**Hand-over after the visit to the laboratory catalogue house**

They want a circular fraction collector for teaching and research labs: a mains-powered bench machine that turns a round rack of test tubes under the outlet of a chromatography column, and changes tubes by time or by drop count. Their customers now swap tubes by hand overnight. They expect to sell 2,000 a year.

What it must do:
- Hold 95 tubes, because their methods are written for that number. Tubes are 10 to 18 mm across and 50 to 180 mm long; a full rack weighs 4 kg.
- Change tubes within 1 s, with every drop landing inside even a 10 mm tube.
- Let the flow go to waste during a change. The labs use 1/16 inch tubing and flat-bottomed M6 fittings.
- Let the user lift the rack out without tools to fill and wash it.
- Take advance and event signals through a 15-way D socket.

Where it lives:
- On a crowded bench: at most 420 mm wide, 400 mm deep and 470 mm high, with every moving part in its farthest working position.
- At most 5 kg empty, since one person carries it.
- 230 V, 20 W, built to IEC 61010-1.
- Tubes break. Up to 50 ml of buffer must run off through the lab's soft drain hose, 10 mm bore, and never reach the electrics.

Cost: 260 euros ex works, labour included. The catalogue price leaves no room above that.

On our side: we are a small instrument maker. Our moulder's press takes pieces up to 350 mm square, and our two fitters work with hand tools and an arbor press, so nothing may need setting up with instruments.

The designer's answer:

**Ninety-five tubes on a small bench**

Two loads matter. A full rack weighs 4 kg, but people fill one side first, so I take 40 N at 80 mm from the axis: 3.2 N m of tilt. The other load is tiny. Whatever finds the tubes may push on a glass rim with only tenths of a newton.

In a single ring, even touching 18 mm tubes need 95 × 18 / π = 544 mm, well over the 400 mm allowed. Concentric rings fit, but then the outlet has to jump between them, which takes a driven arm. A second motor with reducer, driver and home switch would weigh on the 260 euros. So I lay the tubes on a spiral of four rows, 27.5 mm apart, from radius 126 to 43.5 mm. The row steps inward over 155° of each turn, and the tubes themselves can lead an unpowered arm. Holes of 18.5 mm at a pitch of 21.2 mm leave 2.7 mm webs. The bowl comes out 292 mm across.

**A rubber wheel at the rim**

Driving the bowl at its centre puts the gearbox's backlash where it hurts: 1° is 2.2 mm at the outer row. At the rim, 1° on a 12 mm wheel is 0.1 mm. A moulded gear ring would also do, but the bowl must drop on without hunting for teeth, and a hand in the way should make it slip. So a rubber sleeve runs on a plain band of 142.5 mm radius, a ratio of 142.5 / 6 = 23.75. A 250 rpm gearmotor then turns the bowl at 63°/s.

The loaded rack has about 0.05 kg m² of inertia. Reaching 1.1 rad/s in 0.15 s takes 0.37 N m, and the thrust washer adds about 0.04 N m. A rack filled on one side also rubs in its bush, with 2 × 3,200 / 36 × 0.15 × 6 = 160 N mm, and then starts a little slower. A spring presses the sleeve on with 7.5 N; at a friction coefficient of 0.5 that grips 7.5 × 0.5 × 0.1425 = 0.53 N m, and on a clean band, at 0.75, 0.8 N m. The motor's rated 0.04 N m gives 0.95 N m at the bowl, so the sleeve slips before the motor stalls.

That 7.5 N acts about 30 mm beyond the gearbox's face. A bronze bearing reaches up inside the drive core and supports the shaft level with the band. Motor and bearing hang on a folded steel carrier that swings 8.6° about a pivot 35 mm away, which takes the sleeve 5 mm clear while the bowl goes on.

The bowl sits loose on a stainless spindle, with an acetal bush and a PTFE washer. The tilt bends the 11.85 mm journal to 3,200 / 163 = 20 MPa; even tripled at its sharp shoulder, that is a quarter of the 240 MPa or so at which 303 steel yields. Stiffness matters more: 24 ribs tie the column to the drive band. I estimate that the rim sinks 1.4 mm with creep and play, of the 2.5 mm between band and drive cap.

**An arm that the tubes lead**

The arm turns on a post at the rear right corner, seen from the front, with the outlet 182 mm out. A torsion spring of 57 to 68 N mm leans its blade on the row of tubes with 0.31 to 0.37 N. Friction takes about 0.08 N.

An arriving tube rocks the blade and uncovers a light fork; when the tube stands under the outlet, the blade drops back and the motor brakes. No encoder is needed, and the tubes index themselves. The blade's return spring gives only 0.9 to 1.5 N mm, so the sensor turns on a 2 mm steel pin in a long acetal boss, and its four leads are thin litz in hanging loops. A red knob with a 2.2 mm crank shifts the blade between small and large tubes. Drops fall through a second light beam, which counts them.

The blade overlaps the rims by 5 mm. The user lifts the arm 8 mm against a spring, swings it out and lets it drop behind a parking tooth. The bracket slides 130 mm on the post and is clamped by a knob. A 50 mm tube on the raised support needs the arm 25 mm below its basic setting, and a 180 mm tube on the bowl's floor 84 mm above it; the range is −40 to +90 mm.

A bought three-way valve with M6 ports stands on a stainless angle behind the bracket and sends the flow to waste during a change.

**Any tube, upright**

Each tube lies in two vees, one in the top guide and one hanging 34 mm below the holder, so its centre stays at its place's angle whatever its diameter. A moulded tongue could press it in, but would creep under a tube left there for weeks. I use a leaf of 0.15 mm stainless strip at each place, for an estimated 0.8 N on a 10 mm tube and 2 N on an 18 mm one. The price is 95 leaves to snap in by hand. The three plates centre on the bowl's column, and four lugs of three widths let each in only one way.

**Spills and mains**

Broken tubes drain through the bowl's floor into a tray with a spout 11 mm across, over which the 10 mm hose stretches. The tray's rim is 5 mm above its floor, so it holds about 270 ml even with the hose blocked. Its standpipe round the spindle is 5 mm higher than the rim. The drive's slot in the deck has a 4.5 mm collar, and the turning cap's skirt overlaps it by 2 mm. Whatever seeped in along the post would run down close to the mains switch, so the deck has a collar of the same height there, and a rubber skirt, tight on the post, rests on that collar and overlaps it by 2 mm.

The shell is flame-retardant ABS. The transformer, the main board and the folded rear panel with its D socket are fixed to a galvanised steel plate, and spindle and post stand on it, metal on metal. The weight thus bypasses the plastic, which only steadies them sideways, and the earth lead reaches spindle, post and rear panel.

**Making and assembling**

At 2,000 a year, moulds pay for the shaped plastic pieces: PP where buffer runs, acetal where things slide or snap, glass-filled nylon for the clamping bracket. The shell, 292 by 308 mm, fits the press in one piece. Plates, panel and brackets of sheet metal are laser-cut and folded, with no tools of their own, while 190,000 leaves a year pay for a stamping tool. Round metal parts are turned from bar or tube. The plate's screw slots point at the spindle and absorb the shell's shrinkage, so the fitters need no gauge there.

The drive goes into the upturned shell, then the loaded bottom plate closes it. Tray, spindle and post follow from above; spindle and post are screwed from below, and a clip on the spindle holds the tray. The post's rubber skirt is pushed on low beforehand, and the deck's collar slides it to its height as the post goes in. The bowl with its plates drops on next, with the sleeve pulled back. The arm is built in its bracket round a pivot tube and slides onto the post as one unit. A coiled cord from the rear panel follows its height, and the valve's lead is tied to the post. For service, the worn sleeve pulls off upward, and the bottom plate lowers on its leads once its own four screws and those of spindle and post are out.

**Against the brief**

- 95 tubes, 50 to 180 mm long: met. 10 to 18 mm across: the seats take them; sensing at both extremes is to be tested.
- 4 kg: the spindle bears it with ease; the bowl's strength and its 1.4 mm sag are to be tested.
- Change within 1 s: met by calculation on a dry band; a wet one is to be tested, and if it slips, the carrier spring must press harder. Creeping a whole outer pitch at 50 mm/s takes 0.42 s; the inner row takes about 0.5 s (28° at 63°/s, plus the start).
- Drops inside a 10 mm tube: to be tested. I expect stops within 2 mm of the outlet.
- M6 and 1/16 inch fittings, D socket: met. Time or drop count, advance and event signals, waste during a change: the hardware is there; the control program is still to be written and tested.
- Rack out without tools: met; with the arm parked, the bowl lifts off its spindle.
- Size: met over the rigid parts, with the bracket clamped facing forward: 380 of 420 mm wide with the arm at its outer stop, 352 of 400 mm deep, and 418 of 470 mm high over the valve with the bracket at its top.
- Mass: not shown. I guess under 5 kg; the pieces' masses are to be added up, and the machine weighed.
- 230 V: met. 20 W: motor limit, valve and logic add up to about 13 W before losses; to be measured.
- Spill and drain hose: met by volume; splashes, and seepage along the post, to be tested.
- IEC 61010-1: to be tested.
- Press size: met; the longest moulding, the drip tray with its spout, takes 332 of the 350 mm. Hand tools: met but for three heights. Nothing stops the drive core 0.5 mm above the deck's collar, the upper hub bush 2.5 mm proud of the arm, or the sensor pin's locking washer where it leaves 0.25 mm of play, so the fitters need a spacer for each or the parts need stops.
- 260 euros: not costed. Bought parts, mouldings, tools and labour, with the 95 leaves, must be added up before release.

Some weak spots stay open. The tubes are the only position feedback, so an empty place gives no signal; the control program will have to stop the motor if no tube comes. On the inner row only about 0.23 N is left over friction to move the arm; if it sticks, its spring must be stronger. Only the engaged drive holds the bowl, and there is no stop button beyond the mains switch; the risk assessment must settle whether one is added. Nothing but the clamp sets the bracket's direction on the post, so the user lines it up by eye; the post still needs a mark for that.

design.py (build123d, millimetres) builds the pieces and their assembly, and ends with product, the parts list, where each made piece names the folder of its shop programs. Its other words: bodies: what moves as one, the first standing still; joins: how the copies of a body hold; joints: a tree, each at 0 in the pose drawn; after: joints that move first; holds_by: the pair that keeps a setting, or hand, or load; stops: copies that meet at the end of a range; loops: pins that close a linkage; couples: gears, screws, belts and cables; followers: pushed along until they touch; springs: their two ends; cables: drawn only; order: each copy with the way it comes from, and how far; show: about six seconds of the product at work; comes_out: pulls right out; along: threaded on before the wire is fixed; limbs: a latch, tab or flap that bends as part of its piece; carries: the load of its use; yearly: how many are made in a year; spec: the ratings, loads, sizes and flows of such a product; turn: leaves its place by turning; drives: what moves each axis; tools: tool points with their payload. Part 1 of 3:

FILE: design.py
"""Carousel fraction collector: a friction-driven bowl with 95 tube places on a spiral, and a passive delivery arm on a corner post."""
import math

from build123d import *


DRAFT = 0.6  # degrees, on ribs, bosses and bores
SHUT_OFF = 3  # degrees, on edges at which a mould's core shuts on its cavity
SHEET, BEND_R = 1.5, 1.5  # all sheet metal but the valve's angle
PCB = 1.6
INSERT_MELT = 0.05  # a heat-set insert is this much larger than the mouth of its drafted hole

# Base shell. The bowl's axis is the origin, the rear is -y.
BASE_W, BASE_REAR, BASE_FRONT = 292, -145, 163
SKIRT_Z, DECK_Z, WALL, EDGE_R = 1.5, 76, 3, 4
SIDE_DRAFT, FRONT_SLOPE = 1, 13
CEILING_Z = DECK_Z - WALL
COVE_R = WALL / 2  # the shell's inside corners
RECESS_X, RECESS_W, RECESS_Z, CHEEK_Y = -20, 170, 61, -124
RIB_T, RIB_Z, RING_R = 2, 59, 60
PLATE_BOSSES, PLATE_BOSS_D = [(-131, 130), (131, 130), (131, -130), (-131, -88)], 10.5
FRONT = Plane((0, BASE_FRONT, SKIRT_Z), x_dir=(-1, 0, 0), z_dir=(0, math.cos(math.radians(FRONT_SLOPE)), math.sin(math.radians(FRONT_SLOPE))))
KEYPAD_AT, KEYPAD, KEYPAD_T = (0, 39), (200, 52), 0.8
WINDOW_AT, WINDOW = (-55, 44), (54, 22)
TAIL_AT, TAIL_SLOT = (12, 41), (3, 20)
TAIL_W, TAIL_T, TAIL_PITCH, TAIL_SOCKET_H, TAIL_GRIP = 17.8, 0.3, 2.54, 7.6, 5  # the keypad's film tail has no plug: its bare end is pushed into a socket
KEY_AT, KEY_PITCH, KEY = (52, 39), (20, 20), (15, 14)

# Bottom plate and what stands on it
PLATE_Z, PLATE_GAP = 4, 0.6
PLATE_SLOT = (7, 5.5)  # for the M5 screws; each points at the spindle, the way in which the shell's shrinkage scatters
FLOOR_Z = PLATE_Z + SHEET
FEET, FOOT_D = [(x, y) for x in (-118, 118) for y in (-104, 108)] + [(0, -18), (0, 18)], 20  # the last two carry the spindle
TRAFO_AT, TRAFO_HOLES = (-88, -32), 74
TRAFO_STUDS = [(TRAFO_AT[0] + s * TRAFO_HOLES / 2, TRAFO_AT[1]) for s in (-1, 1)]
EARTH_AT, LUG_T, TOOTHED_T, NUT_H = (-62, -72), 0.8, 0.5, 3.2
STANDOFF_H, CLINCH_HOLE = 8, 4.2
MAIN_Z = PLATE_Z + STANDOFF_H
MAIN_X, MAIN_Y = (-42, 58), (-126, -40)
MAIN_HOLES = [(-36, -104), (52, -120), (-36, -46), (52, -46)]
MAIN_PLUGS = {"supply": (-20, -46, 2), "motor": (50, -78, 2), "arm": (-32, -90, 4), "display": (22, -46, 12)}  # x, y, ways
XH_PITCH, PH_PITCH, ZH_PITCH = 2.5, 2, 1.5

# Rear panel; places are x and height
PANEL_Y, PANEL_W, PANEL_TOP, PANEL_FOOT = -128, 168, 64, 19
PANEL_STUDS = [(x, PANEL_Y + 13) for x in (-90, 14)]
SWITCH_AT, SWITCH_CUT = (-89.5, 25), (19.2, 12.9)
INLET_AT, INLET, INLET_CUT = (-59, 29.5), (30, 42), (27.5, 38.5)  # IEC 60320 C14 with fuse drawer
JACK_AT, JACK_D, JACK_BORE, JACK_DEPTH, JACK_PLUG_L = (-86, 47), 12, 9.5, 14, 16  # mini-DIN, for the arm's cord
DSUB_AT, DSUB_SCREWS, DSUB_LOCKS, DSUB_CUT = (-18, MAIN_Z + PCB + 6.3), 33.3, 4.94, (27, 10)  # DA-15, IEC 60807-3
TERMINAL_AT, TERMINAL_CUT, TERMINAL_PITCH = (34, MAIN_Z + PCB + 4.3), (13, 9.6), 5.08

# Display board on its bracket, in the plane of the front
DISPLAY_AT, DISPLAY_BOARD, DIGITS_Y = (WINDOW_AT[0], 41), (96, 44), 3
DISPLAY_DEPTH = 13.1  # from the front face to the board's back
DISPLAY_HOLES = [(x, y) for x in (-26, 26) for y in (-17, 17)]
DISPLAY_PLUGS = {"main": (-42, 12), "keypad": (42, 6)}  # x, ways
STAND_W, STAND_TOP, STAND_FOOT, STAND_SCREWS = 64, 64, 15.5, 44
DISPLAY = FRONT.location * Pos(*DISPLAY_AT, -DISPLAY_DEPTH)
STAND_DEPTH = DISPLAY_DEPTH + STANDOFF_H - SHEET / 2
STAND_HEAD = FRONT.from_local_coords((WINDOW_AT[0], STAND_TOP, -STAND_DEPTH))
STAND_KNEE = STAND_HEAD.Y + (STAND_HEAD.Z - FLOOR_Z - SHEET / 2) * math.tan(math.radians(FRONT_SLOPE))
STAND_HOLES = [(STAND_HEAD.X + s * STAND_SCREWS / 2, STAND_KNEE + 9.5) for s in (-1, 1)]

# Drip tray and its drain spout
TRAY_R, TRAY_T, TRAY_TOP, STANDPIPE_Z, TRAY_GUTTER = 134, 2, 83, 88, -131
SPOUT_Z, SPOUT_D, SPOUT_BORE, SPOUT_START, SPOUT_END = 77, 11, 7.6, -122, -198
COLLAR_D, COLLAR_X = 14, (-155, -146)

# Spindle and bowl bearing
SPINDLE_D, SPINDLE_BORE, SHOULDER_Z, SPINDLE_TOP = 16, 16.03, 111, 152  # bright bar h9 in a reamed guide
CLIP_Z, CLIP_GROOVE, CLIP_SEAT = STANDPIPE_Z + 0.2, 1.5, 12  # DIN 6799
BUSH_BORE, JOURNAL_PLAY, THRUST_D, THRUST_T = 12, 0.15, 18, 1
HUB_BORE, HUB_CORE, HUB_Z, BUSH_FIT, BUSH_FLANGE, BUSH_TOP = 18, 16.4, 114, 0.18, 22, 148
BUSH_GROOVES, GROOVE_DEPTH, GROOVE_L = (124, 138), 0.4, 2  # the hub flows into them and keys the bush
SPINDLE_TAP = 14

# Bowl and rack
BOWL_Z, BOWL_FLOOR, BOWL_TOP, BOWL_T = 85.5, 102, 168, 2.5
FLOOR_RIBS = 24  # under 4 kg the rim sinks 0.3 mm, 0.8 with creep and 1.4 with the bush's play; it is 2.5 over the drive's cap
BAND_R, BAND_TOP, LIP_R, LIP_Z = 142.5, 106, 146.2, 158
CUP_R, CUP_FLOOR = 26, 158.5
LUG_ANGLE, LUG_R, LUG_WIDTHS = 52, 138.5, (2, 3.1, 3.1, 4.2)  # by these widths each plate goes in one way round and one way up
LEDGES, LEDGE_R, LEDGE_W = 12, (135.3, 138), (2, 2.8)  # ribs in the wall, with a step for the support and one for the holder
DRAIN_R, DRAIN_D = 112, 6
RACK_PLAY, KEY_PLAY, LUG_PLAY = 1, 0.5, 0.8  # the plates centre on the column and the narrowest lug clocks them; radially they stand clear of wall, lugs and ledges
GUIDE_Z, GUIDE_T, GUIDE_R, GUIDE_BORE = 162, 3, 142.6, 26.6
HOLDER_Z, HOLDER_T, HOLDER_R, HOLDER_BORE = 157.8, 4, 140.4, 28
SUPPORT_Z, SUPPORT_T, SUPPORT_R, SUPPORT_BORE, SUPPORT_RIB_H = 120.5, 2.5, 139.5, 29.4, 7  # for tubes of 50 to 85 mm; longer ones stand on the floor
GRIP_D, GRIPS = 20, [(124, 338), (43, 285)]  # finger holes in the support, by radius and angle
TUBES, TUBE_PITCH, TUBE_HOLE, SEAT_D, SEAT_OFFSET = 95, 21.2, 18.5, 10.4, 5.3
SPIRAL_R, SPIRAL_STEP, SPIRAL_START, CROSSOVER = 126, 27.5, -8.5, (230, 155)  # the row steps inward over 155 degrees of each turn
VEE_L, VEE_T, VEE_W, VEE_END = 34, 1.2, 16.2, 0.5  # the lower vee hangs from a window in the holder; at its foot the flanks end this far past the largest tube
LEAF_X, LEAF_T, LEAF_W, LEAF_R, LEAF_ARC = 9.4, 0.15, (15, 3), 16, 76  # a spring leaf at each place: the face that it lies on, its widths at root and tip, and its curve
TIP_R, TIP_ARC, TOE_ARC, LEAF_FLAT = 1.5, 80, 45, 0.4  # its tip turns back from the glass, and its toe snaps under the bar
BAR_T, BAR_TOP, HOOK_LEAF_W, BAR_SLIT = 1.6, 3.6, 6, 1.3  # the bar in the holder over which it is hooked

# Friction drive; its frame has x outward from the bowl
SLEEVE_D, SLEEVE_TOP, SQUEEZE, DRIVE_ANGLE = 12, 106, 0.2, -45
SLEEVE_STRETCH, SLOT_PLAY, FOLLOW = 0.6, 0.6, 1  # the carrier can follow a worn sleeve or a bowl that runs out by 1 mm
DAM_T, DAM_TOP = 0.9, 80.5  # the collar round the deck's slot, higher than the 3.5 mm to which a spill can stand
DRIVE = Rot(0, 0, DRIVE_ANGLE) * Pos(BAND_R + SLEEVE_D / 2 - SQUEEZE, 0)
CAP_D, CAP_Z, CAP_TOP, STEM_D, STEM_TOP, SET_SCREW_Z = 19, DAM_TOP + 0.5, 83, 9, 103, 99.5
HEM_D, HEM_BORE, HEM_Z = 22, 21, 78.5
CAP_SHOULDER = CAP_TOP - (HEM_D - CAP_D) / 2
SHAFT_D, SHAFT_TOP, SHAFT_FLAT, MOTOR_Z, MOTOR_SCREWS, MOTOR_BOSS = 4, 102, 1.5, 64, 17, (7, 2.5)
NECK_D, NECK_TOP, NECK_FLANGE, NECK_FLANGE_T = 6, 96, 24, 2.5  # the drive bearing reaches up inside the core
NECK_BORE, NECK_LAND, NECK_RELIEF, BELL_D, BELL_TOP = SHAFT_D + 0.02, 8, 4.3, NECK_D + 0.5, NECK_TOP + 0.6
PIVOT_Y, PIVOT_D, PIVOT_HOLE, RELEASE = 35, 8, 8.2, 8.6  # released, the sleeve stands 5 mm off the bowl
CARRIER_LUG_Z, CARRIER_WEB_X, CARRIER_WEB_Y, CARRIER_R = 38, -15.5, (20, 43), 13
PIVOT_Z, PIVOT_TOP, PIVOT_FLANGE = CARRIER_LUG_Z - 1.5, MOTOR_Z + SHEET + 0.6, 12
HOOK_X, HOOK_W, HOOK_TOP = -15, 3, CEILING_Z - 0.7  # the carrier's upright tab; the deck keeps the spring on it
PULL_D, PULL_WIRE, PULL_LENGTH, PULL_Z, ANCHOR_D = 6.5, 0.8, 42.5, 69.2, 4.2  # the length is from eye to eye, on the wire
PULL_X = HOOK_X + (PULL_D - PULL_WIRE) / 2 - math.sqrt((PULL_D / 2 - PULL_WIRE) ** 2 - (HOOK_W / 2) ** 2)

# Post
POST_AT, POST_D, POST_BORE, POST_TOP = (-129, -121), 15, 8, 381
SOCKET_Z, POST_TAP, POST_FOOT_D = 36, 15, POST_D - 0.05
POST_COLLAR, POST_SKIRT, POST_SKIRT_TOP = (17, 19), (20, 22.4), 86  # bores and outsides of the deck's collar, which is as high as the drive's, and of the rubber skirt over it

# Bracket; its frame stands on the post, level with the arm's underside
ARM_Z, HEIGHT_RANGE = 210, [-40, 90]
BRACKET = Pos(*POST_AT, ARM_Z)
BRACKET_W, BRACKET_Z, BRACKET_TOP, JAW_Z, BRACKET_T = 28, -10, 80, 68, 3
BRACKET_COVE = BRACKET_T / 2  # inside corners
SPINE_BACK, WEB_BACK, WEB_FRONT, TAB_END, TAB_R = -30, -24, -20, 30, 2.5
AXLE_D, AXLE_WALL, AXLE_WASHER = 17, 0.9, 24  # the pivot tube, which slides on the post, and the washer under the hub
CRUSH_RIBS, CRUSH = 6, 0.15  # they grip the pivot tube in the lower jaw
JAW_BORE, CLAMP_BORE, SLIT_W, SLIT_Z = AXLE_D + 0.1, POST_D + 0.05, 2.6, 46  # the slit jaw springs open if it is moulded tight
GROOVES, GROOVE_Y, GROOVE_PITCH, GROOVE_W = 4, 14, 4.2, 2.2
LOCK_Y, LOCK_Z, LOCK_KNOB_D = -14, 74, 38
CORD_Z, CORD_D, CORD_GRIP, CLIP_AT = 24, 3, 2.8, (50, 4.2)
ANGLE_T, ANGLE_Z, ANGLE_LEG, ANGLE_END, ANGLE_SCREWS, ANGLE_SCREW_Z = 2, 49, 34, -67, 13, 40
VALVE_Y, VALVE_D, VALVE_SCREWS, VALVE_PORT_Z = -53, 29, 18, 61
VALVE_Z = ANGLE_Z + ANGLE_T
CAN_D, CAN_Z, CAN_TOP, CAN_SEAMS, LEAD_ANGLE, LEAD_Z = 25, 17, 63, (19.5, 57.5), 45, 59

# Arm: a root that tapers to the hub, and a head that is turned toward the tube row
ARM_ANGLE, ROOT_L, HEAD_ANGLE, HEAD_L = 48, 118, -16, 97
ARM_W, HUB_R, ARM_H, ARM_EDGE, ARM_T, ARM_DRAFT, ARM_BORE = 30, 11.5, 40, 0.5, 2, 1, 19
HUB_BUSH_L, HUB_PLAY, HUB_FIT = 15, 0.15, 0.06  # two plain bushes in the hub
ARM = BRACKET * Rot(0, 0, ARM_ANGLE)
HEAD = Pos(ROOT_L, 0) * Rot(0, 0, HEAD_ANGLE)
TIP = ARM * HEAD
SWING, PARK, LIFT = 74, 70, 8  # the inner row lies at 13 to 16 degrees, the outer at 41 to 43; lifted, the blade is 3 mm over rims that it overlapped by 5
HEEL_R, HEEL_W, HEEL_H, SKID_R, SKID_D = 17.5, 3, 16, 16, 2.8
TOOTH_X, TOOTH_H, TOOTH_LAND, TOOTH_SLOPES = 7, 2, 0.4, (30, 65)  # the skid meets the first ramp at 51 degrees of swing, and parks behind the steeper one
HEEL_ANGLE = 270 - SWING / 2 - ARM_ANGLE
HEEL_ENDS = (HEEL_R, HEEL_R + HEEL_W * math.tan(math.radians(HEEL_ANGLE)))  # its end is square to the arm
HEEL_ROOM = [end * math.sin(math.radians(SWING / 2)) + HEEL_W / 2 * math.cos(math.radians(SWING / 2)) for end in HEEL_ENDS]
GUSSET_Z = TOOTH_H + 1
COIL_R, COIL_WIRE, COIL_PITCH, COIL_START, COIL_LEG = 10.6, 1, 1.5, -22, 19.5  # the arm spring
COIL_TURN = 6 * 360 + COIL_START
COIL_Z = (ARM_H + COIL_WIRE / 2, ARM_H + COIL_WIRE / 2 + COIL_PITCH * COIL_TURN / 360)
MANDREL_TOP = ARM_H + 2.5  # the upper hub bush stands out and bears the arm spring's first turn
SPRING_BUSH_L, SPRING_FLANGE = 9, (25, 1)  # the bush that bears its last turn, and the lift spring
PRESS_D, PRESS_WIRE, PRESS_Z = 20, 0.9, MANDREL_TOP + SPRING_BUSH_L
PRESS_LENGTH = JAW_Z - PRESS_Z
COIL_FOOT = Rot(0, 0, COIL_START) * Pos(COIL_R, 0)

# Sensor mechanism, in the head's frame
TOP_SCREWS, SCREW_SEAT_Z = [(11.5, 0, 2.9), (89, 7, 2.2)], 37.8  # x, y, size
INSERT_START, INSERT_T, INSERT_GAP, BOSS_TOP, WELL_X, WELL_TOP = 42, 2, 0.2, 35.8, 72, 27
INSERT_TOP = ARM_EDGE + INSERT_T
OUTLET, OUTLET_Z, TUBING_D, TUBING_GRIP = (66, -2.8), 15, 1.6, 1.45  # 1/16 inch tubing
NOZZLE_D, NOZZLE_SEAT, NOZZLE_TOP, NOZZLE_SOCKET_Z = 9, 6, 53.5, 34.5
KNOB_AT, KNOB_D, KNOB_TOP, KNOB_STEM, KNOB_SEAT_Z, BLADE_ANGLE = (75, 7), 16, 52, 8, 34, -32
CRANK, CRANK_D, KNOB_TURN, DOG_R, DOG_H = 2.2, 3, 180, 6.1, 1
DETENT_D, DETENT_R, DETENT_H = 1.8, 3.55, 1.4  # a rib on each of the knob's legs, which bends 0.35 to let it out of its groove
PILLAR_AT, PILLAR_STEP, LINK_Z, LINK_T, LINK_HUB, PIN_D, PIN_L = (36, 2.5), 18, 26, 3, 6, 2, 16
TWIST_R, TWIST_WIRE, TWIST_PITCH, TWIST_TURN, TWIST_LEG, TWIST_BEND = 3.6, 0.5, 0.8, 2610, 9, 1  # the link spring
STUD_AT, STUD_D, STUD_FOOT, STUD_SEAT, ROCK, STOP_X, STOP_D = (67.5, 7.7), 2, 15.7, 31, 10, -8, 3
STUD_Z, STUD_L, STUD_BORE, STUD_SOCKET, STUD_BOSS = 9.6, 24, STUD_D + 0.1, STUD_D + 0.05, 5  # the stud is a steel pin, glued into the sensor
DROP_X = OUTLET[0] - STUD_AT[0]  # the spring brings the blade back just before the tube is level with the stud
BLADE_NOSE, BLADE_KNEE, BLADE_TAIL, BLADE_FLARE = 16, 12.5, 5, 20  # from the stud; the short tail drops off the leaving tube where the row steps inward
BLADE_T, BLADE_Y, BLADE_Z, CHAMBER_Z, CHAMBER_TOP = 1.8, -1, -17, 4, 12.5
STEM_T, FLAG_TIP, FLAG_BACK, FLAG_T = 4.6, (-15, -10.6), -3.8, 1.2  # the flag ends in a finger, which covers the fork's beam while the blade is at rest
FLAG_EDGE, FLAG_NOTCH = (-12.8, -12.2), -6.4  # the finger's inner edge, from its end to the floor of the notch behind it, crosses the beam at half the rock in both settings
EYES_Y, EYE, BEAM_Z, BEAM_D = (3.15, -15.3), (4.5, 1.5, 5.7), 8.1, 1.8  # side-looking emitter and receiver
LUG_AT, RETURN_ANGLE, RETURN_D, RETURN_WIRE, RETURN_LENGTH, PEG_D = (6.5, -9), 0, 3.2, 0.2, 19.4, 2.4  # the sensor spring, from eye to eye
EYELET_X, EYELET_D, RETURN_Z = LUG_AT[0] - 0.3, 1.2, CHAMBER_TOP - 2
LEAD_D, LEAD_CLAMP, LEAD_CLAMP_D = 0.6, (-5.5, 18.5), 1.6  # the eyes' litz leads, and the hole beside the stud in which they are glued
RETURN = Pos(*STUD_AT) * Pos(*LUG_AT) * Rot(0, 0, RETURN_ANGLE)
CARD_X, CARD_Y, CARD_L, CARD_H = 17, -10.8, 40.5, 28  # the arm board
CARD = Pos(CARD_X + CARD_L, CARD_Y, INSERT_TOP) * Plane((0, 0, 0), x_dir=(-1, 0, 0), z_dir=(0, 1, 0)).location
FORK_AT, CARD_PLUGS = (3.5, 9.5), {"cord": (32.5, 11), "sensor": (32.5, 21)}
UNION_AT, UNION_D = (-45, 1), 10


def tan(degrees):
    return math.tan(math.radians(degrees))


def spot(place, *point):
    """A point of a placed frame, in the frame that it is placed in."""
    return tuple((place * Pos(*point)).position)


def turned(profile, place=Location(), mode=Mode.ADD):
    """Revolves (radius, z) corners about the z of place."""
    with BuildSketch(Plane(place * Plane.XZ.location)) as section:
        Polygon(*profile, align=None)
    revolve(section.sketch, Axis(place.position, Plane(place).z_dir), mode=mode)


def peg(place, d, z0, z1, draft=DRAFT, mode=Mode.ADD):
    """A round boss or hole that is d across at z0 and narrows toward z1."""
    turned([(0, z0), (d / 2, z0), (d / 2 - abs(z1 - z0) * tan(draft), z1), (0, z1)], place, mode)


def boss(place, d, z0, z1, r):
    """A peg that hangs from a wall at z0, with a rounded root."""
    with BuildSketch() as section:
        Polygon((0, z0 + 0.5), (0, z1), (d / 2 - (z0 - z1) * tan(DRAFT), z1), (d / 2, z0), (d / 2 + r + 0.1, z0), (d / 2 + r + 0.1, z0 + 0.5), align=None)
        fillet(section.vertices().sort_by_distance((d / 2, z0))[0], r)
    revolve(section.sketch.moved(place * Plane.XZ.location), Axis(place.position, Plane(place).z_dir))


def hole(place, d, z0, z1, lead=0.0, draft=0.0):
    """A hole that is d across at z1, with a lead-in at z0; a cored one widens toward z0."""
    way, mouth = math.copysign(lead, z1 - z0), d / 2 + abs(z1 - z0) * tan(draft)
    turned([(0, z0), (mouth + lead, z0), *([(mouth, z0 + way)] if lead else []), (d / 2, z1), (0, z1)], place, Mode.SUBTRACT)


def raised(outline, z0, z1, draft=0.0, place=Location(), mode=Mode.ADD):
    """Extrudes a sketch that lies at z0 to z1, narrowing by the draft."""
    faces = [f if f.normal_at().Z * (z1 - z0) > 0 else -f for f in outline.faces()]
    extrude([f.moved(place * Pos(0, 0, z0)) for f in faces], amount=abs(z1 - z0), taper=draft, mode=mode)


def pocket(outline, z0, z1, draft, r, place=Location()):
    """Cuts a pocket from z0 down to a floor at z1, whose corners are rounded."""
    with BuildPart() as room:
        raised(outline, z0, z1, draft)
        fillet(room.edges().group_by(Axis.Z)[0 if z1 < z0 else -1], r)
    add(room.part.moved(place), mode=Mode.SUBTRACT)


def oblong(xs, ys, r=0.0):
    with BuildSketch() as outline:
        with Locations((sum(xs) / 2, sum(ys) / 2)):
            Rectangle(abs(xs[1] - xs[0]), abs(ys[1] - ys[0]))
        if r:
            fillet(outline.vertices(), r)
    return outline.sketch


def block(xs, ys, z0, z1, draft=0.0, place=Location(), mode=Mode.ADD, r=0.0):
    """A rib, pad or pocket that has these sides at z0 and narrows toward z1."""
    raised(oblong(xs, ys, r), z0, z1, draft, place, mode)


def prism(corners, z0, z1, draft=0.0, place=Location(), mode=Mode.ADD):
    with BuildSketch() as outline:
        Polygon(*corners, align=None)
    raised(outline.sketch, z0, z1, draft, place, mode)


def about(size, middle=0.0):
    return middle - size / 2, middle + size / 2


def hull(circles):
    """The outline of a taut band round (x, y, radius) circles, which are listed counter-clockwise."""
    spans = []
    for (x0, y0, r0), (x1, y1, r1) in zip(circles, circles[1:] + circles[:1]):
        out = math.atan2(y1 - y0, x1 - x0) - math.acos((r0 - r1) / math.hypot(x1 - x0, y1 - y0))
        spans.append([(x + r * math.cos(out), y + r * math.sin(out)) for x, y, r in ((x0, y0, r0), (x1, y1, r1))])
    with BuildSketch() as outline:
        with BuildLine():
            for (a, b), (c, _) in zip(spans, spans[1:] + spans[:1]):
                TangentArc(b, c, tangent=Line(a, b) % 1)
        make_face()
    return outline.sketch


def folded(corners, t=SHEET, radius=BEND_R):
    """The section of bent sheet along the corners of its middle plane."""
    with BuildSketch() as section:
        with BuildLine():
            FilletPolyline(*corners, radius=radius + t / 2)
        trace(line_width=t)
    return section.sketch


ALONG_X = Plane.YZ.location  # sketch: y, z; extrusion: x
TO_REAR = Plane.XZ.location  # sketch: x, z; extrusion: -y
CUT = Mode.SUBTRACT
PIVOT = DRIVE * Pos(0, PIVOT_Y)
PANEL = Pos(0, PANEL_Y) * TO_REAR


# ---------------------------------------------------------------- Base

def base_body(inset, bottom):
    """The base's outer shape, set in by a wall."""
    with BuildPart() as body:
        for z in (bottom, DECK_Z - inset):
            side = inset + (z - SKIRT_Z) * tan(SIDE_DRAFT)
            front = BASE_FRONT - inset / math.cos(math.radians(FRONT_SLOPE)) - (z - SKIRT_Z) * tan(FRONT_SLOPE)
            with BuildSketch(Plane.XY.offset(z)):
                with Locations((0, (BASE_REAR + side + front) / 2)):
                    Rectangle(BASE_W - 2 * side, front - BASE_REAR - side)
        loft(ruled=True)
        fillet(body.edges().group_by(Axis.Z)[1] + body.edges().group_by(Axis.Z)[2], max(EDGE_R - inset, COVE_R))
    return body.part


def spout_body(r, end):
    """The spout's round-ended rod, from under the tray to x = end."""
    with BuildPart() as rod:
        with BuildSketch(Plane.XY.offset(SPOUT_Z)):
            with BuildLine():
                Polyline((SPOUT_START, r), (end, r), (end, 0), (SPOUT_START + r, 0))
                CenterArc((SPOUT_START, 0), r, 0, 90)
            make_face()
        revolve(axis=Axis((0, 0, SPOUT_Z), (1, 0, 0)))
    return rod.part


def drive_slot(width):
    """The way of the drive bearing through the deck. Its outer end stops the carrier."""
    play, follow = math.degrees(SLOT_PLAY / PIVOT_Y), math.degrees(FOLLOW / PIVOT_Y)
    with BuildSketch() as slot:
        with BuildLine():
            way = CenterArc((0, PIVOT_Y), PIVOT_Y, -90 - follow + play, RELEASE + follow - 2 * play)
        SlotArc(way, width)
    return slot.sketch


def make_base_shell(drilled=True):
    left, right = about(RECESS_W, RECESS_X)
    with BuildPart() as shell:
        add(base_body(0, SKIRT_Z))
        add(base_body(WALL, SKIRT_Z - 1), mode=CUT)
        # Cheeks and header of the connector recess
        for side in ((left - 2, left + 0.8), (right - 0.8, right + 2)):
            block((side[0] - 0.7 * (side[0] < 0), side[1] + 0.7 * (side[0] > 0)), (BASE_REAR + 2, CHEEK_Y + 0.8), CEILING_Z, SKIRT_Z, DRAFT)
        block((left - 1, right + 1), (PANEL_Y + SHEET + 0.2, CHEEK_Y), CEILING_Z, RIB_Z, DRAFT)
        block((left, right), (BASE_REAR - 2, PANEL_Y), SKIRT_Z - 1, RECESS_Z, DRAFT, mode=CUT)
        cheek_roots = shell.edges().filter_by(lambda e: e.length > RECESS_Z and abs(e.center().Y - BASE_REAR - WALL) < 1 and abs(abs(e.center().X - RECESS_X) - RECESS_W / 2 - WALL) < 1)
        fillet(cheek_roots, COVE_R - 0.1)
        # Guide of the spindle, with the deck's ribs
        boss(Pos(), SPINDLE_D + 6, CEILING_Z, SOCKET_Z, COVE_R)
        turned([(RING_R - RIB_T / 2, CEILING_Z), (RING_R - RIB_T / 2 + 0.2, RIB_Z), (RING_R + RIB_T / 2 - 0.2, RIB_Z), (RING_R + RIB_T / 2, CEILING_Z)])
        for angle, reach in ((0, 143), (45, 180), (90, 147.5), (135, 180), (180, 115), (math.degrees(math.atan2(POST_AT[1], POST_AT[0])), 168), (270, 125), (DRIVE_ANGLE, RING_R)):
            block((SPINDLE_D / 2 + 1.5, reach), about(RIB_T), CEILING_Z, RIB_Z, DRAFT, Rot(0, 0, angle))
        # Bosses for the bottom plate, tied to the side walls
        for x, y in PLATE_BOSSES:
            boss(Pos(x, y), PLATE_BOSS_D + 1.4, CEILING_Z, FLOOR_Z, COVE_R)
            block((x, math.copysign(BASE_W / 2 - 2.4, x)), about(2.8, y), CEILING_Z, FLOOR_Z, DRAFT)
            turned([(0, FLOOR_Z), (3 - INSERT_MELT / 2, FLOOR_Z), (2.3, CEILING_Z - 3), (0, CEILING_Z - 3)], Pos(x, y), CUT)
        # Guide of the post
        post = Pos(*POST_AT)
        boss(post, POST_D + 6.5, CEILING_Z, SOCKET_Z, COVE_R)
        block((-14.6, 0), about(2.4), CEILING_Z, SOCKET_Z + 4, DRAFT, post)
        block(about(2.4), (-22, 0), CEILING_Z, SOCKET_Z + 4, DRAFT, post)
        block((0, left - POST_AT[0] - 1), about(2.4), CEILING_Z, SOCKET_Z + 4, DRAFT, post * Pos(0, -4.5))
        # Its spill collar, which stands clear of the post
        peg(post, POST_COLLAR[1], DECK_Z, DAM_TOP)
        hole(post, POST_COLLAR[0], DAM_TOP, DECK_Z, draft=DRAFT)
        for place, d in ((Pos(), SPINDLE_BORE), (post, POST_D)):
            hole(place, d - 1.2, DECK_Z, SOCKET_Z, 0.7, DRAFT)
            if drilled:
                hole(place, d, DECK_Z, SOCKET_Z)
        # Trough for the drain spout
        with BuildPart():
            add(spout_body(SPOUT_D / 2 + 0.3 + WALL, -BASE_W / 2 + 2.4))
            split(bisect_by=Plane.XY.offset(CEILING_Z + 1), keep=Keep.BOTTOM)
        add(spout_body(SPOUT_D / 2 + 0.3, -BASE_W), mode=CUT)
        # Drive: spill collar and slot, pivot boss, spring anchor
        raised(drive_slot(NECK_D + 2 * (SLOT_PLAY + DAM_T) + 0.2), DECK_Z, DAM_TOP, DRAFT, DRIVE)
        raised(drive_slot(NECK_D + 2 * SLOT_PLAY + 2 * (DAM_TOP - CEILING_Z) * tan(DRAFT)), DAM_TOP, CEILING_Z, DRAFT, DRIVE, CUT)
        boss(PIVOT, 11, CEILING_Z, PIVOT_TOP, COVE_R)
        peg(PIVOT, 5 - INSERT_MELT, PIVOT_TOP, CEILING_Z + 0.5, mode=CUT)
        peg(DRIVE * Pos(PULL_X - PULL_LENGTH + (PULL_WIRE + ANCHOR_D) / 2, 0), ANCHOR_D + 2 * (CEILING_Z - PULL_Z) * tan(DRAFT), CEILING_Z, RIB_Z + 3)
        # Keypad recess, display window and slot for the keypad's tail
        for at, size, depth in ((KEYPAD_AT, (KEYPAD[0] + 1, KEYPAD[1] + 1), KEYPAD_T), (WINDOW_AT, WINDOW, WALL + 0.1), (TAIL_AT, TAIL_SLOT, WALL + 0.1)):
            with BuildSketch(FRONT.offset(-depth)) as opening:
                with Locations(at):
                    RectangleRounded(*size, 1)
            extrude(opening.sketch, amount=WALL + 2, dir=(0, 1, 0), mode=CUT)
    return shell.part


def bottom_plate_flat():
    side = WALL + PLATE_GAP
    left, right = about(RECESS_W + 6, RECESS_X)
    x, rear, front, notch = BASE_W / 2 - side, BASE_REAR + side, BASE_FRONT - side - 1, CHEEK_Y + PLATE_GAP
    with BuildSketch() as flat:
        Polygon((-x, rear), (left, rear), (left, notch), (right, notch), (right, rear), (x, rear), (x, front), (-x, front), align=None)
        fillet(flat.vertices().filter_by(lambda v: abs(v.Y - notch) > 1), 2)
        for places, d in (([(0, 0), POST_AT], 6.6), (MAIN_HOLES, CLINCH_HOLE), (TRAFO_STUDS + [EARTH_AT], 4), (PANEL_STUDS + STAND_HOLES, 3.4)):
            with Locations(*places):
                Circle(d / 2, mode=CUT)
        for at in PLATE_BOSSES:
            with Locations(at):
                SlotOverall(*PLATE_SLOT, rotation=math.degrees(math.atan2(at[1], at[0])), mode=CUT)
        # Air slots, well in front of the transformer and under nothing that carries mains
        for dy in (46, 66):
            with Locations((TRAFO_AT[0] - 8, TRAFO_AT[1] + dy)):
                with GridLocations(7, 0, 6, 1):
                    SlotOverall(16, 2.5, rotation=90, mode=CUT)
    return flat.sketch


def make_bottom_plate():
    with BuildPart() as plate:
        extrude(bottom_plate_flat(), amount=SHEET)
    return plate.part


def panel_openings():
    """Cut-outs of the rear panel, over x and height."""
    with BuildSketch() as openings:
        for at, size in ((SWITCH_AT, SWITCH_CUT), (INLET_AT, INLET_CUT), (DSUB_AT, DSUB_CUT), (TERMINAL_AT, TERMINAL_CUT)):
            with Locations(at):
                Rectangle(*size)
        with Locations(JACK_AT):
            Circle(JACK_D / 2)
        with Locations(DSUB_AT):
            with GridLocations(DSUB_SCREWS, 0, 2, 1):
                Circle(1.55)
    return openings.sketch


def make_rear_panel():
    y, z = PANEL_Y + SHEET / 2, PLATE_Z - SHEET / 2
    with BuildPart() as panel:
        raised(folded([(y, PANEL_TOP), (y, z), (PANEL_Y + PANEL_FOOT, z)]), *about(PANEL_W, RECESS_X), place=ALONG_X)
        raised(panel_openings(), 0, -SHEET, place=PANEL, mode=CUT)
        for at in PANEL_STUDS:
            hole(Pos(*at), 3, 0, PLATE_Z)
    return panel.part


def make_display_stand():
    z = FLOOR_Z + SHEET / 2
    with BuildPart() as stand:
        raised(folded([(STAND_HEAD.Y, STAND_HEAD.Z), (STAND_KNEE, z), (STAND_KNEE + STAND_FOOT, z)]), *about(STAND_W, STAND_HEAD.X), place=ALONG_X)
        for at in DISPLAY_HOLES:
            hole(DISPLAY * Pos(*at), CLINCH_HOLE, 0, -STANDOFF_H - 1)
        for at in STAND_HOLES:
            hole(Pos(*at), CLINCH_HOLE, FLOOR_Z, FLOOR_Z + SHEET)
    return stand.part


def bare_board(xs, ys, holes=()):
    with BuildPart() as board:
        block(xs, ys, 0, PCB)
        for at in holes:
            hole(Pos(*at), 3.2, 0, PCB)
    return board.part


def make_main_board():
    return bare_board(MAIN_X, MAIN_Y, MAIN_HOLES + [(x, PANEL_Y + SHEET + DSUB_LOCKS) for x in about(DSUB_SCREWS, DSUB_AT[0])])


def make_display_board():
    return bare_board(about(DISPLAY_BOARD[0]), about(DISPLAY_BOARD[1]), DISPLAY_HOLES)


def make_arm_board():
    return bare_board((0, CARD_L), (0, CARD_H))


def make_drip_tray():
    """The standpipe round the spindle is higher than the rim, so that nothing runs into the base."""
    floor, gutter, pipe = DECK_Z + TRAY_T, TRAY_GUTTER, SPINDLE_D / 2 + 0.15
    spout = Pos(0, 0, SPOUT_Z) * ALONG_X
    with BuildPart() as tray:
        add(spout_body(SPOUT_D / 2, SPOUT_END))
        block((gutter, 0), about(20), SPOUT_Z, TRAY_TOP, mode=CUT)
        peg(spout, COLLAR_D, *COLLAR_X, draft=0)
        turned([(pipe + 0.5, DECK_Z), (TRAY_R, DECK_Z), (TRAY_R, SPOUT_Z), (TRAY_R - 0.15, TRAY_TOP), (TRAY_R - TRAY_T, TRAY_TOP), (TRAY_R - TRAY_T - 0.15, floor),
                (pipe + TRAY_T + 0.2, floor), (pipe + TRAY_T, STANDPIPE_Z), (pipe + 0.15, STANDPIPE_Z), (pipe, SPOUT_Z)])
        # The bore, and the open gutter that leads to it
        peg(spout, SPOUT_BORE, SPOUT_END, gutter, mode=CUT)
        add(spout_body(SPOUT_BORE / 2 - 0.4, gutter), mode=CUT)
        block((gutter, SPOUT_START), about(SPOUT_BORE - 0.8), SPOUT_Z, TRAY_TOP, mode=CUT)
        hole(Pos(SPOUT_START, 0), SPOUT_BORE - 0.8, SPOUT_Z, TRAY_TOP)
    return tray.part


JOURNAL_D = BUSH_BORE - JOURNAL_PLAY


def make_spindle():
    """Screwed to the bottom plate, which takes the bowl's weight; the deck only guides it."""
    body, journal, tapped = SPINDLE_D / 2, JOURNAL_D / 2, FLOOR_Z + SPINDLE_TAP
    with BuildPart() as spindle:
        turned([(0, FLOOR_Z), (body - 0.5, FLOOR_Z), (body, FLOOR_Z + 0.5), (body, SHOULDER_Z), (journal, SHOULDER_Z), (journal, SPINDLE_TOP - 4), (journal - 2, SPINDLE_TOP), (0, SPINDLE_TOP)])
        turned([(CLIP_SEAT / 2, CLIP_Z), (SPINDLE_D, CLIP_Z), (SPINDLE_D, CLIP_Z + CLIP_GROOVE), (CLIP_SEAT / 2, CLIP_Z + CLIP_GROOVE)], mode=CUT)
        turned([(0, FLOOR_Z), (3, FLOOR_Z), (3, tapped), (2.5, tapped), (2.5, tapped + 3), (0, tapped + 4.5)], mode=CUT)  # M6
    return spindle.part


def make_post():
    """Screwed to the bottom plate, metal on metal, which also earths it; the shell guides it."""
    r, foot, tapped = POST_D / 2, POST_FOOT_D / 2, FLOOR_Z + POST_TAP
    with BuildPart() as post:
        turned([(5, FLOOR_Z), (foot - 0.5, FLOOR_Z), (foot, FLOOR_Z + 0.5), (foot, DECK_Z), (r, DECK_Z + 0.5), (r, POST_TOP - 1), (r - 1, POST_TOP), (POST_BORE / 2, POST_TOP),
                (POST_BORE / 2, tapped + 5.15), (4.25, tapped + 5), (4.25, tapped), (5, tapped)])  # M10 in the foot
    return post.part


def make_post_skirt():
    """Stretched over the post, it rests on the deck's collar and sheds what runs down the post outside that."""
    bore, inner, outer = (POST_D - SLEEVE_STRETCH) / 2, POST_SKIRT[0] / 2, POST_SKIRT[1] / 2
    with BuildPart() as skirt:
        turned([(bore, DAM_TOP), (inner, DAM_TOP), (inner, HEM_Z), (outer, HEM_Z), (outer, DAM_TOP + 1), (bore + 1.8, DAM_TOP + 3.2),
                (bore + 1.8, POST_SKIRT_TOP - 1), (bore + 0.8, POST_SKIRT_TOP), (bore, POST_SKIRT_TOP)])
    return skirt.part


# ---------------------------------------------------------------- Bowl and rack

def spiral():
    """Radius and angle of each tube place: four rows, joined by smooth crossovers."""
    places, angle = [(SPIRAL_R, SPIRAL_START)], SPIRAL_START
    while len(places) < TUBES:
        angle += 0.02
        turns, rest = divmod(angle - CROSSOVER[0], 360)
        rows = turns + (1 - math.cos(math.pi * min(rest / CROSSOVER[1], 1))) / 2
        r, (r0, a0) = SPIRAL_R - SPIRAL_STEP * min(max(rows, 0), 3), places[-1]
        if r * r + r0 * r0 - 2 * r * r0 * math.cos(math.radians(angle - a0)) >= TUBE_PITCH ** 2:
            places.append((r, angle))
    return places


def make_bowl(drilled=True):
    under, band = BOWL_FLOOR - BOWL_T, (BAND_TOP - BOWL_Z) / 2 * tan(DRAFT)
    with BuildPart() as webs:
        block((0, 40), about(2), BOWL_TOP, SUPPORT_Z + 2, DRAFT)
        turned([(10.3, SUPPORT_Z), (28.2, SUPPORT_Z), (25.4, GUIDE_Z), (24.5, GUIDE_Z + 3), (15.5, CUP_FLOOR - 0.5), (10.3, CUP_FLOOR - 1.5)], mode=Mode.INTERSECT)
    web = webs.part
    with BuildPart() as bowl:
        turned([
            # Drive band, wall and lip
            (BAND_R - band - 0.8, BOWL_Z), (BAND_R - band, BOWL_Z + 0.8), (BAND_R + band, BAND_TOP), (BAND_R + 0.7, BAND_TOP + 0.3), (LIP_R - 2, LIP_Z), (LIP_R - 0.2, LIP_Z + 0.5),
            (LIP_R, BOWL_TOP), (GUIDE_R + RACK_PLAY + 0.2, BOWL_TOP), (GUIDE_R + RACK_PLAY, GUIDE_Z), (GUIDE_R - 1.1, GUIDE_Z), (BAND_R - 2.3, BOWL_FLOOR + 1.5), (BAND_R - 3.8, BOWL_FLOOR),
            # Centre column, with a step for each plate, and the cup
            (32.5, BOWL_FLOOR), (31, BOWL_FLOOR + 1.5), (30.5, SUPPORT_Z), (SUPPORT_BORE - 0.3, SUPPORT_Z), (28.7, HOLDER_Z), (HOLDER_BORE - 0.3, HOLDER_Z), (27.5, GUIDE_Z),
            (CUP_R + 0.3, GUIDE_Z), (CUP_R, BOWL_TOP), (CUP_R - 2.8, BOWL_TOP), (16, CUP_FLOOR + 1.5), (13.3, CUP_FLOOR + 1.5), (13, CUP_FLOOR), (0, CUP_FLOOR),
            # Hub and underside
            (0, CUP_FLOOR - BOWL_T), (HUB_CORE / 2, CUP_FLOOR - BOWL_T), (HUB_CORE / 2 + 0.42, HUB_Z + 1), (HUB_BORE / 2 + 0.6, HUB_Z), (11.2, HUB_Z), (11.7, CUP_FLOOR - BOWL_T),
            (16, CUP_FLOOR - 1.5), (23.2, GUIDE_Z + 2), (24.6, GUIDE_Z - 2), (25.6, HOLDER_Z - 2), (27.6, SUPPORT_Z - 2), (28.6, BOWL_Z), (30.8, BOWL_Z), (31, under), (BAND_R - 2.6, under), (BAND_R - 2.3, BOWL_Z)])
        for k, width in enumerate(LUG_WIDTHS):
            lug = Rot(0, 0, LUG_ANGLE + 90 * k)
            # A lug keys all three plates
            block((LUG_R - 0.8, BAND_R - 0.2), about(width + 1.2), BOWL_FLOOR - 1, GUIDE_Z, DRAFT, lug)
            block((LUG_R - 0.06, GUIDE_R + RACK_PLAY + 0.6), about(width - 0.3), GUIDE_Z, BOWL_TOP, DRAFT, lug)
            # Webs from the hub to the column, and drains to the tray
            add(web.moved(lug))
            hole(Rot(0, 0, 90 + 30 * k) * Pos(DRAIN_R, 0), DRAIN_D, BOWL_FLOOR, under)
        # Ledges for support and holder, and ribs that tie the column to the drive band
        with BuildPart(mode=Mode.PRIVATE) as ledge:
            block((LEDGE_R[0], BAND_R - 1), about(LEDGE_W[0]), BOWL_FLOOR - 1, SUPPORT_Z, DRAFT)
            block((LEDGE_R[1], BAND_R - 0.2), about(LEDGE_W[1]), BOWL_FLOOR - 1, HOLDER_Z, DRAFT)
        with PolarLocations(0, LEDGES):
            add(ledge.part)
        with BuildPart(mode=Mode.PRIVATE) as rib:
            block((29.6, BAND_R - 1.2), about(1.7), under + 1, BOWL_Z + 0.5, DRAFT)
        with PolarLocations(0, FLOOR_RIBS, LUG_ANGLE):
            add(rib.part)
        if drilled:
            turned([(0, HUB_Z), (HUB_BORE / 2, HUB_Z), (HUB_BORE / 2, BUSH_TOP + 1), (0, BUSH_TOP + 1 + HUB_BORE / 2 * tan(31))], mode=CUT)
    return bowl.part


def make_bowl_bush():
    r, flange, foot = (HUB_BORE + BUSH_FIT) / 2, BUSH_FLANGE / 2, SHOULDER_Z + THRUST_T
    with BuildPart() as bush:
        turned([(BUSH_BORE / 2, foot + 0.5), (BUSH_BORE / 2 + 0.5, foot), (flange, foot), (flange, HUB_Z), (r, HUB_Z), (r, BUSH_TOP - 1.5), (r - 0.5, BUSH_TOP), (BUSH_BORE / 2, BUSH_TOP)])
        for z in BUSH_GROOVES:
            turned([(r - GROOVE_DEPTH, z), (flange, z), (flange, z + GROOVE_L), (r - GROOVE_DEPTH, z + GROOVE_L)], mode=CUT)
    return bush.part


def lug_notches(lug_r, wider):
    """A plate's notches, at a height where the lugs reach in to lug_r and are so much wider than their named sizes."""
    with BuildSketch() as notches:
        for k, width in enumerate(LUG_WIDTHS):
            with PolarLocations(lug_r - RACK_PLAY + 5, 1, LUG_ANGLE + 90 * k):
                Rectangle(10, width + wider + (LUG_PLAY if k else KEY_PLAY))
    return notches.sketch


def rack_disc(r, bore, notches):
    with BuildSketch() as disc:
        Circle(r)
        Circle(bore, mode=CUT)
        add(notches, mode=CUT)
    return disc.sketch


def tube_places():
    return [Rot(0, 0, angle) * Pos(r, 0) for r, angle in spiral()]


def make_tube_guide():
    """Each hole narrows toward the centre, so that a tube of 10 to 18 mm lies in a vee."""
    with BuildPart() as seat:
        raised(hull([(0, 0, TUBE_HOLE / 2), (-SEAT_OFFSET, 0, SEAT_D / 2)]), 0, GUIDE_T)
        raised(hull([(0, 0, TUBE_HOLE / 2 + 0.4), (-SEAT_OFFSET, 0, SEAT_D / 2 + 0.4)]), GUIDE_T, GUIDE_T - 0.6, 45)
    with BuildPart() as guide:
        extrude(rack_disc(GUIDE_R, GUIDE_BORE, lug_notches(LUG_R - 0.1, -0.3)), amount=GUIDE_T)
        with Locations(*tube_places()):
            add(seat.part, mode=CUT)
    return guide.part


VEE_SLANT = math.acos((TUBE_HOLE - SEAT_D) / 2 / SEAT_OFFSET)
VEE_FLARE = VEE_L * tan(DRAFT)
CROWN_Z = BAR_TOP - BAR_T / 2
LEAF_DROP = LEAF_R * math.sin(math.radians(LEAF_ARC))


def vee(out, width, end):
    """The guide's round-bottomed vee, set out by so much; from where it is so wide it runs straight on to x = end."""
    r = TUBE_HOLE / 2 + out
    knee = (width / 2 * math.sin(VEE_SLANT) - r) / math.cos(VEE_SLANT)
    with BuildSketch() as outline:
        Polygon((-r / math.cos(VEE_SLANT), 0), (knee, -width / 2), (end, -width / 2), (end, width / 2), (knee, width / 2), align=None)
        fillet(outline.vertices().sort_by(Axis.X)[0], SEAT_D / 2 + out)
    return outline.sketch


def hanging(outline, z0, z1):
    """A drafted prism that narrows downward from z0."""
    with BuildPart() as body:
        raised(outline, -z0, -z1, DRAFT)
        mirror(about=Plane.XY, mode=Mode.REPLACE)
    return body.part


def vee_body(out):
    """The solid inside a hanging vee, set out by so much. Its flanks end square, and lean back toward the foot."""
    with BuildPart() as body:
        add(hanging(vee(VEE_FLARE + out, 2 * TUBE_HOLE, TUBE_HOLE), 0, -VEE_L))
        for side in (-1, 1):
            way = Vector(math.sin(VEE_SLANT), side * math.cos(VEE_SLANT))
            split(bisect_by=Plane(way * VEE_END - Vector(0, 0, VEE_L), z_dir=way - Vector(0, 0, tan(SHUT_OFF))), keep=Keep.BOTTOM)
    return body.part


def leaf_half_width(z):
    root, tip = LEAF_W
    return (root + (root - tip) * max(z, -LEAF_DROP) / LEAF_DROP) / 2


def make_tube_leaf():
    """A curved, tapered leaf, free while its place is empty. A 10 mm tube straightens it by 4 mm, with 0.8 N; an 18 mm one by 13 mm, with 2 N and no set.
    It is short enough to bear well above the round bottom of a tube that stands on the support, and so sets that tube upright too."""
    r, front, hook = (BAR_T + LEAF_T) / 2, LEAF_X - LEAF_T / 2, HOOK_LEAF_W / 2
    with BuildSketch() as clip:
        with BuildLine():
            crown = JernArc((front, CROWN_Z), (0, 1), r, -180)
            back = Line(crown @ 1, (front + 2 * r, 0))
            toe = JernArc(back @ 1, back % 1, r, -TOE_ARC)
            Line(toe @ 1, toe @ 1 + (toe % 1) * LEAF_FLAT)
        trace(line_width=LEAF_T)
    with BuildSketch() as blade:
        with BuildLine():
            root = Line((front, CROWN_Z), (front, 0))
            bow = JernArc(root @ 1, root % 1, LEAF_R, -LEAF_ARC)
            flat = Line(bow @ 1, bow @ 1 + (bow % 1) * LEAF_FLAT)
            tip = JernArc(flat @ 1, flat % 1, TIP_R, TIP_ARC)
            Line(tip @ 1, tip @ 1 + (tip % 1) * LEAF_FLAT)
        trace(line_width=LEAF_T)
    side = [(hook, CROWN_Z), *[(leaf_half_width(z), z) for z in (0, -LEAF_DROP, -VEE_L)]]
    with BuildPart() as leaf:
        raised(blade.sketch, *about(LEAF_W[0] + 2), place=TO_REAR)
        prism([(-y, z) for y, z in side] + side[::-1], -TUBE_HOLE, TUBE_HOLE, place=ALONG_X, mode=Mode.INTERSECT)
        raised(clip.sketch, -hook, hook, place=TO_REAR)
    return leaf.part


def make_tube_holder():
    """Each leaf presses its tube inward between two vees: the guide's, 25 mm above its tip, and the holder's own, which reaches 13 mm below it."""
    above, back, bevel = HOLDER_T * tan(DRAFT), LEAF_X + BAR_T, 0.3 * BAR_T
    wall = vee_body(VEE_T)
    with BuildPart() as window:
        block((LEAF_X - 1, back + BAR_SLIT), about(HOOK_LEAF_W + 0.4), HOLDER_T, 0, DRAFT)
        prism([(LEAF_X - 2, 0), (back, 0), (back - above, BAR_TOP - bevel), (back - bevel - 0.2, BAR_TOP), (LEAF_X + bevel + 0.2, BAR_TOP), (LEAF_X - 0.2, CROWN_Z), (LEAF_X - 2, CROWN_Z)],
              *about(LEAF_W[0]), place=TO_REAR, mode=CUT)
    with BuildPart() as seat:
        add(hanging(vee(VEE_FLARE + above, VEE_W, LEAF_X + above), HOLDER_T, -VEE_L - 1))
        peg(Pos(), TUBE_HOLE + 0.2, HOLDER_T, 0)
        add(window.part)
    with BuildPart() as holder:
        peg(Pos(), 2 * HOLDER_R, 0, HOLDER_T)
        hole(Pos(), 2 * HOLDER_BORE, HOLDER_T, 0, draft=DRAFT)
        raised(lug_notches(LUG_R - 0.25, 0.1), HOLDER_T, 0, DRAFT, mode=CUT)
        with Locations(*tube_places()):
            add(wall)
            add(seat.part, mode=CUT)
    return holder.part


def make_tube_support():
    """A rib runs under it from the column to each ledge."""
    with BuildPart() as support:
        extrude(rack_disc(SUPPORT_R, SUPPORT_BORE, lug_notches(LUG_R - 0.6, 0.8)), amount=SUPPORT_T)
        for k in range(LEDGES):
            block((LEDGE_R[1] + 0.2 - RACK_PLAY, BAND_R), about(LEDGE_W[1] + 2 * RACK_PLAY), 0, SUPPORT_T, place=Rot(0, 0, 360 / LEDGES * k), mode=CUT)
            block((SUPPORT_BORE + 2.5, LEDGE_R[0] - 1), about(1.5), 0, -SUPPORT_RIB_H, DRAFT, Rot(0, 0, 360 / LEDGES * k))
        for r, angle in GRIPS:
            hole(Rot(0, 0, angle) * Pos(r, 0), GRIP_D, 0, SUPPORT_T)
    return support.part

# ---------------------------------------------------------------- Friction drive

def carrier_leaves():
    """Outlines of the carrier's motor plate and of its lower lug, from where the bends end."""
    x, (y0, y1) = CARRIER_WEB_X + SHEET + BEND_R, CARRIER_WEB_Y
    with BuildSketch() as lug:
        Polygon((x, y0), (7, y0 + 7), (7, y1), (x, y1), align=None)
        fillet(lug.vertices().group_by(Axis.X)[-1], 4)
        with Locations((0, PIVOT_Y)):
            Circle(PIVOT_HOLE / 2, mode=CUT)
    with BuildSketch() as plate:
        Polygon((x, y1), (x, -CARRIER_R), (CARRIER_R - 3, -CARRIER_R), (CARRIER_R - 3, y0 - 6), (7, y0), (7, y1), align=None)
        fillet(plate.vertices().group_by(Axis.Y)[0] + [plate.vertices().group_by(Axis.Y)[-1].sort_by(Axis.X)[-1]], 4)
        for at, d in (((0, 0), MOTOR_BOSS[0] + 0.2), ((0, PIVOT_Y), PIVOT_HOLE), ((0, MOTOR_SCREWS / 2), 3.4), ((0, -MOTOR_SCREWS / 2), 3.4)):
            with Locations(at):
                Circle(d / 2, mode=CUT)
    return plate.sketch, lug.sketch


def make_carrier():
    plate, lug = carrier_leaves()
    x, top, low = CARRIER_WEB_X + SHEET / 2, MOTOR_Z + SHEET / 2, CARRIER_LUG_Z + SHEET / 2
    with BuildPart() as carrier:
        raised(folded([(x + 3, top), (x, top), (x, low), (x + 3, low)]), -CARRIER_WEB_Y[1], -CARRIER_WEB_Y[0], place=TO_REAR)
        raised(folded([(x + 3, top), (HOOK_X - SHEET / 2, top), (HOOK_X - SHEET / 2, HOOK_TOP)]), *about(HOOK_W), place=TO_REAR)
        raised(plate, MOTOR_Z, MOTOR_Z + SHEET)
        raised(lug, CARRIER_LUG_Z, CARRIER_LUG_Z + SHEET)
    return carrier.part


def make_pivot_sleeve():
    r = PIVOT_D / 2
    with BuildPart() as sleeve:
        turned([(2.25, PIVOT_Z), (PIVOT_FLANGE / 2, PIVOT_Z), (PIVOT_FLANGE / 2, CARRIER_LUG_Z), (r, CARRIER_LUG_Z), (r, PIVOT_TOP - 0.3), (r - 0.3, PIVOT_TOP), (2.25, PIVOT_TOP)])
    return sleeve.part


def make_drive_bearing():
    """Centred on the motor's boss, it bears the shaft level with the bowl's band, so that the gearbox carries under 1 N of the spring's 7.5."""
    foot, neck, land, pilot = MOTOR_Z + SHEET, NECK_D / 2, NECK_TOP - NECK_LAND, (MOTOR_BOSS[0] + 0.05) / 2
    seat, top = MOTOR_Z + MOTOR_BOSS[1] + 0.2, foot + NECK_FLANGE_T
    with BuildPart() as bearing:
        turned([(pilot, foot), (NECK_FLANGE / 2, foot), (NECK_FLANGE / 2, top), (neck + 1.5, top), (neck, top + 1.5), (neck, NECK_TOP - 0.3), (neck - 0.3, NECK_TOP),
                (NECK_BORE / 2, NECK_TOP), (NECK_BORE / 2, land + 0.1), (NECK_RELIEF / 2, land), (NECK_RELIEF / 2, seat), (pilot, seat)])
        for y in about(MOTOR_SCREWS):
            hole(Pos(0, y), 3.4, foot, top)
    return bearing.part


def make_drive_core():
    """A bell over the drive bearing. Its cap sheds drips outside the deck's collar, which the skirt overlaps by 2 mm; a set screw holds it on the shaft's flat."""
    cap, stem, bore, bell = CAP_D / 2, STEM_D / 2, SHAFT_D / 2, BELL_D / 2
    with BuildPart() as core:
        turned([(bore, STEM_TOP), (bore, BELL_TOP), (bell, BELL_TOP), (bell, CAP_Z + 0.3), (bell + 0.3, CAP_Z), (HEM_BORE / 2, CAP_Z), (HEM_BORE / 2, HEM_Z), (HEM_D / 2, HEM_Z),
                (HEM_D / 2, CAP_SHOULDER), (cap, CAP_TOP), (stem, CAP_TOP), (stem, STEM_TOP - 1), (stem - 1, STEM_TOP)])
        hole(Pos(0, 0, SET_SCREW_Z) * ALONG_X, 3, cap, 0)  # M3
    return core.part


def make_drive_sleeve():
    """Stretched over the core's stem, where it holds five times the torque at which the bowl slips."""
    bore = (STEM_D - SLEEVE_STRETCH) / 2
    with BuildPart() as sleeve:
        turned([(bore, CAP_TOP), (SLEEVE_D / 2, CAP_TOP), (SLEEVE_D / 2, SLEEVE_TOP), (0, SLEEVE_TOP), (0, STEM_TOP), (bore - 1, STEM_TOP), (bore, STEM_TOP - 1)])
        fillet(sleeve.edges().filter_by(GeomType.CIRCLE).sort_by(Axis.Z)[-1], 3.5)
    return sleeve.part


def coil(outer, wire, length):
    mean = outer - wire
    with BuildPart() as spring:
        turned([(outer / 2 - wire, mean - wire), (outer / 2, mean - wire), (outer / 2, length - mean + wire), (outer / 2 - wire, length - mean + wire)])
        for eye, root in ((mean / 2, mean), (length - mean / 2, length - mean)):
            turned([(outer / 2 - wire, -wire / 2), (outer / 2, -wire / 2), (outer / 2, wire / 2), (outer / 2 - wire, wire / 2)], Pos(0, 0, eye) * TO_REAR)
            block(about(mean), about(wire / 2), *about(wire / 2, root))
        block(about(2 * outer), about(2 * outer), 0, length, mode=Mode.INTERSECT)
    return spring.part


def make_carrier_spring():
    """Hooked over the carrier's tab and round the anchor: 7.5 N, and 11.3 N when pulled back."""
    return coil(PULL_D, PULL_WIRE, PULL_LENGTH)


# ---------------------------------------------------------------- Bracket

def jaw(y):
    """How far the jaws' inner faces fall away toward their tips, for draft."""
    return (y + HUB_R) * tan(DRAFT)
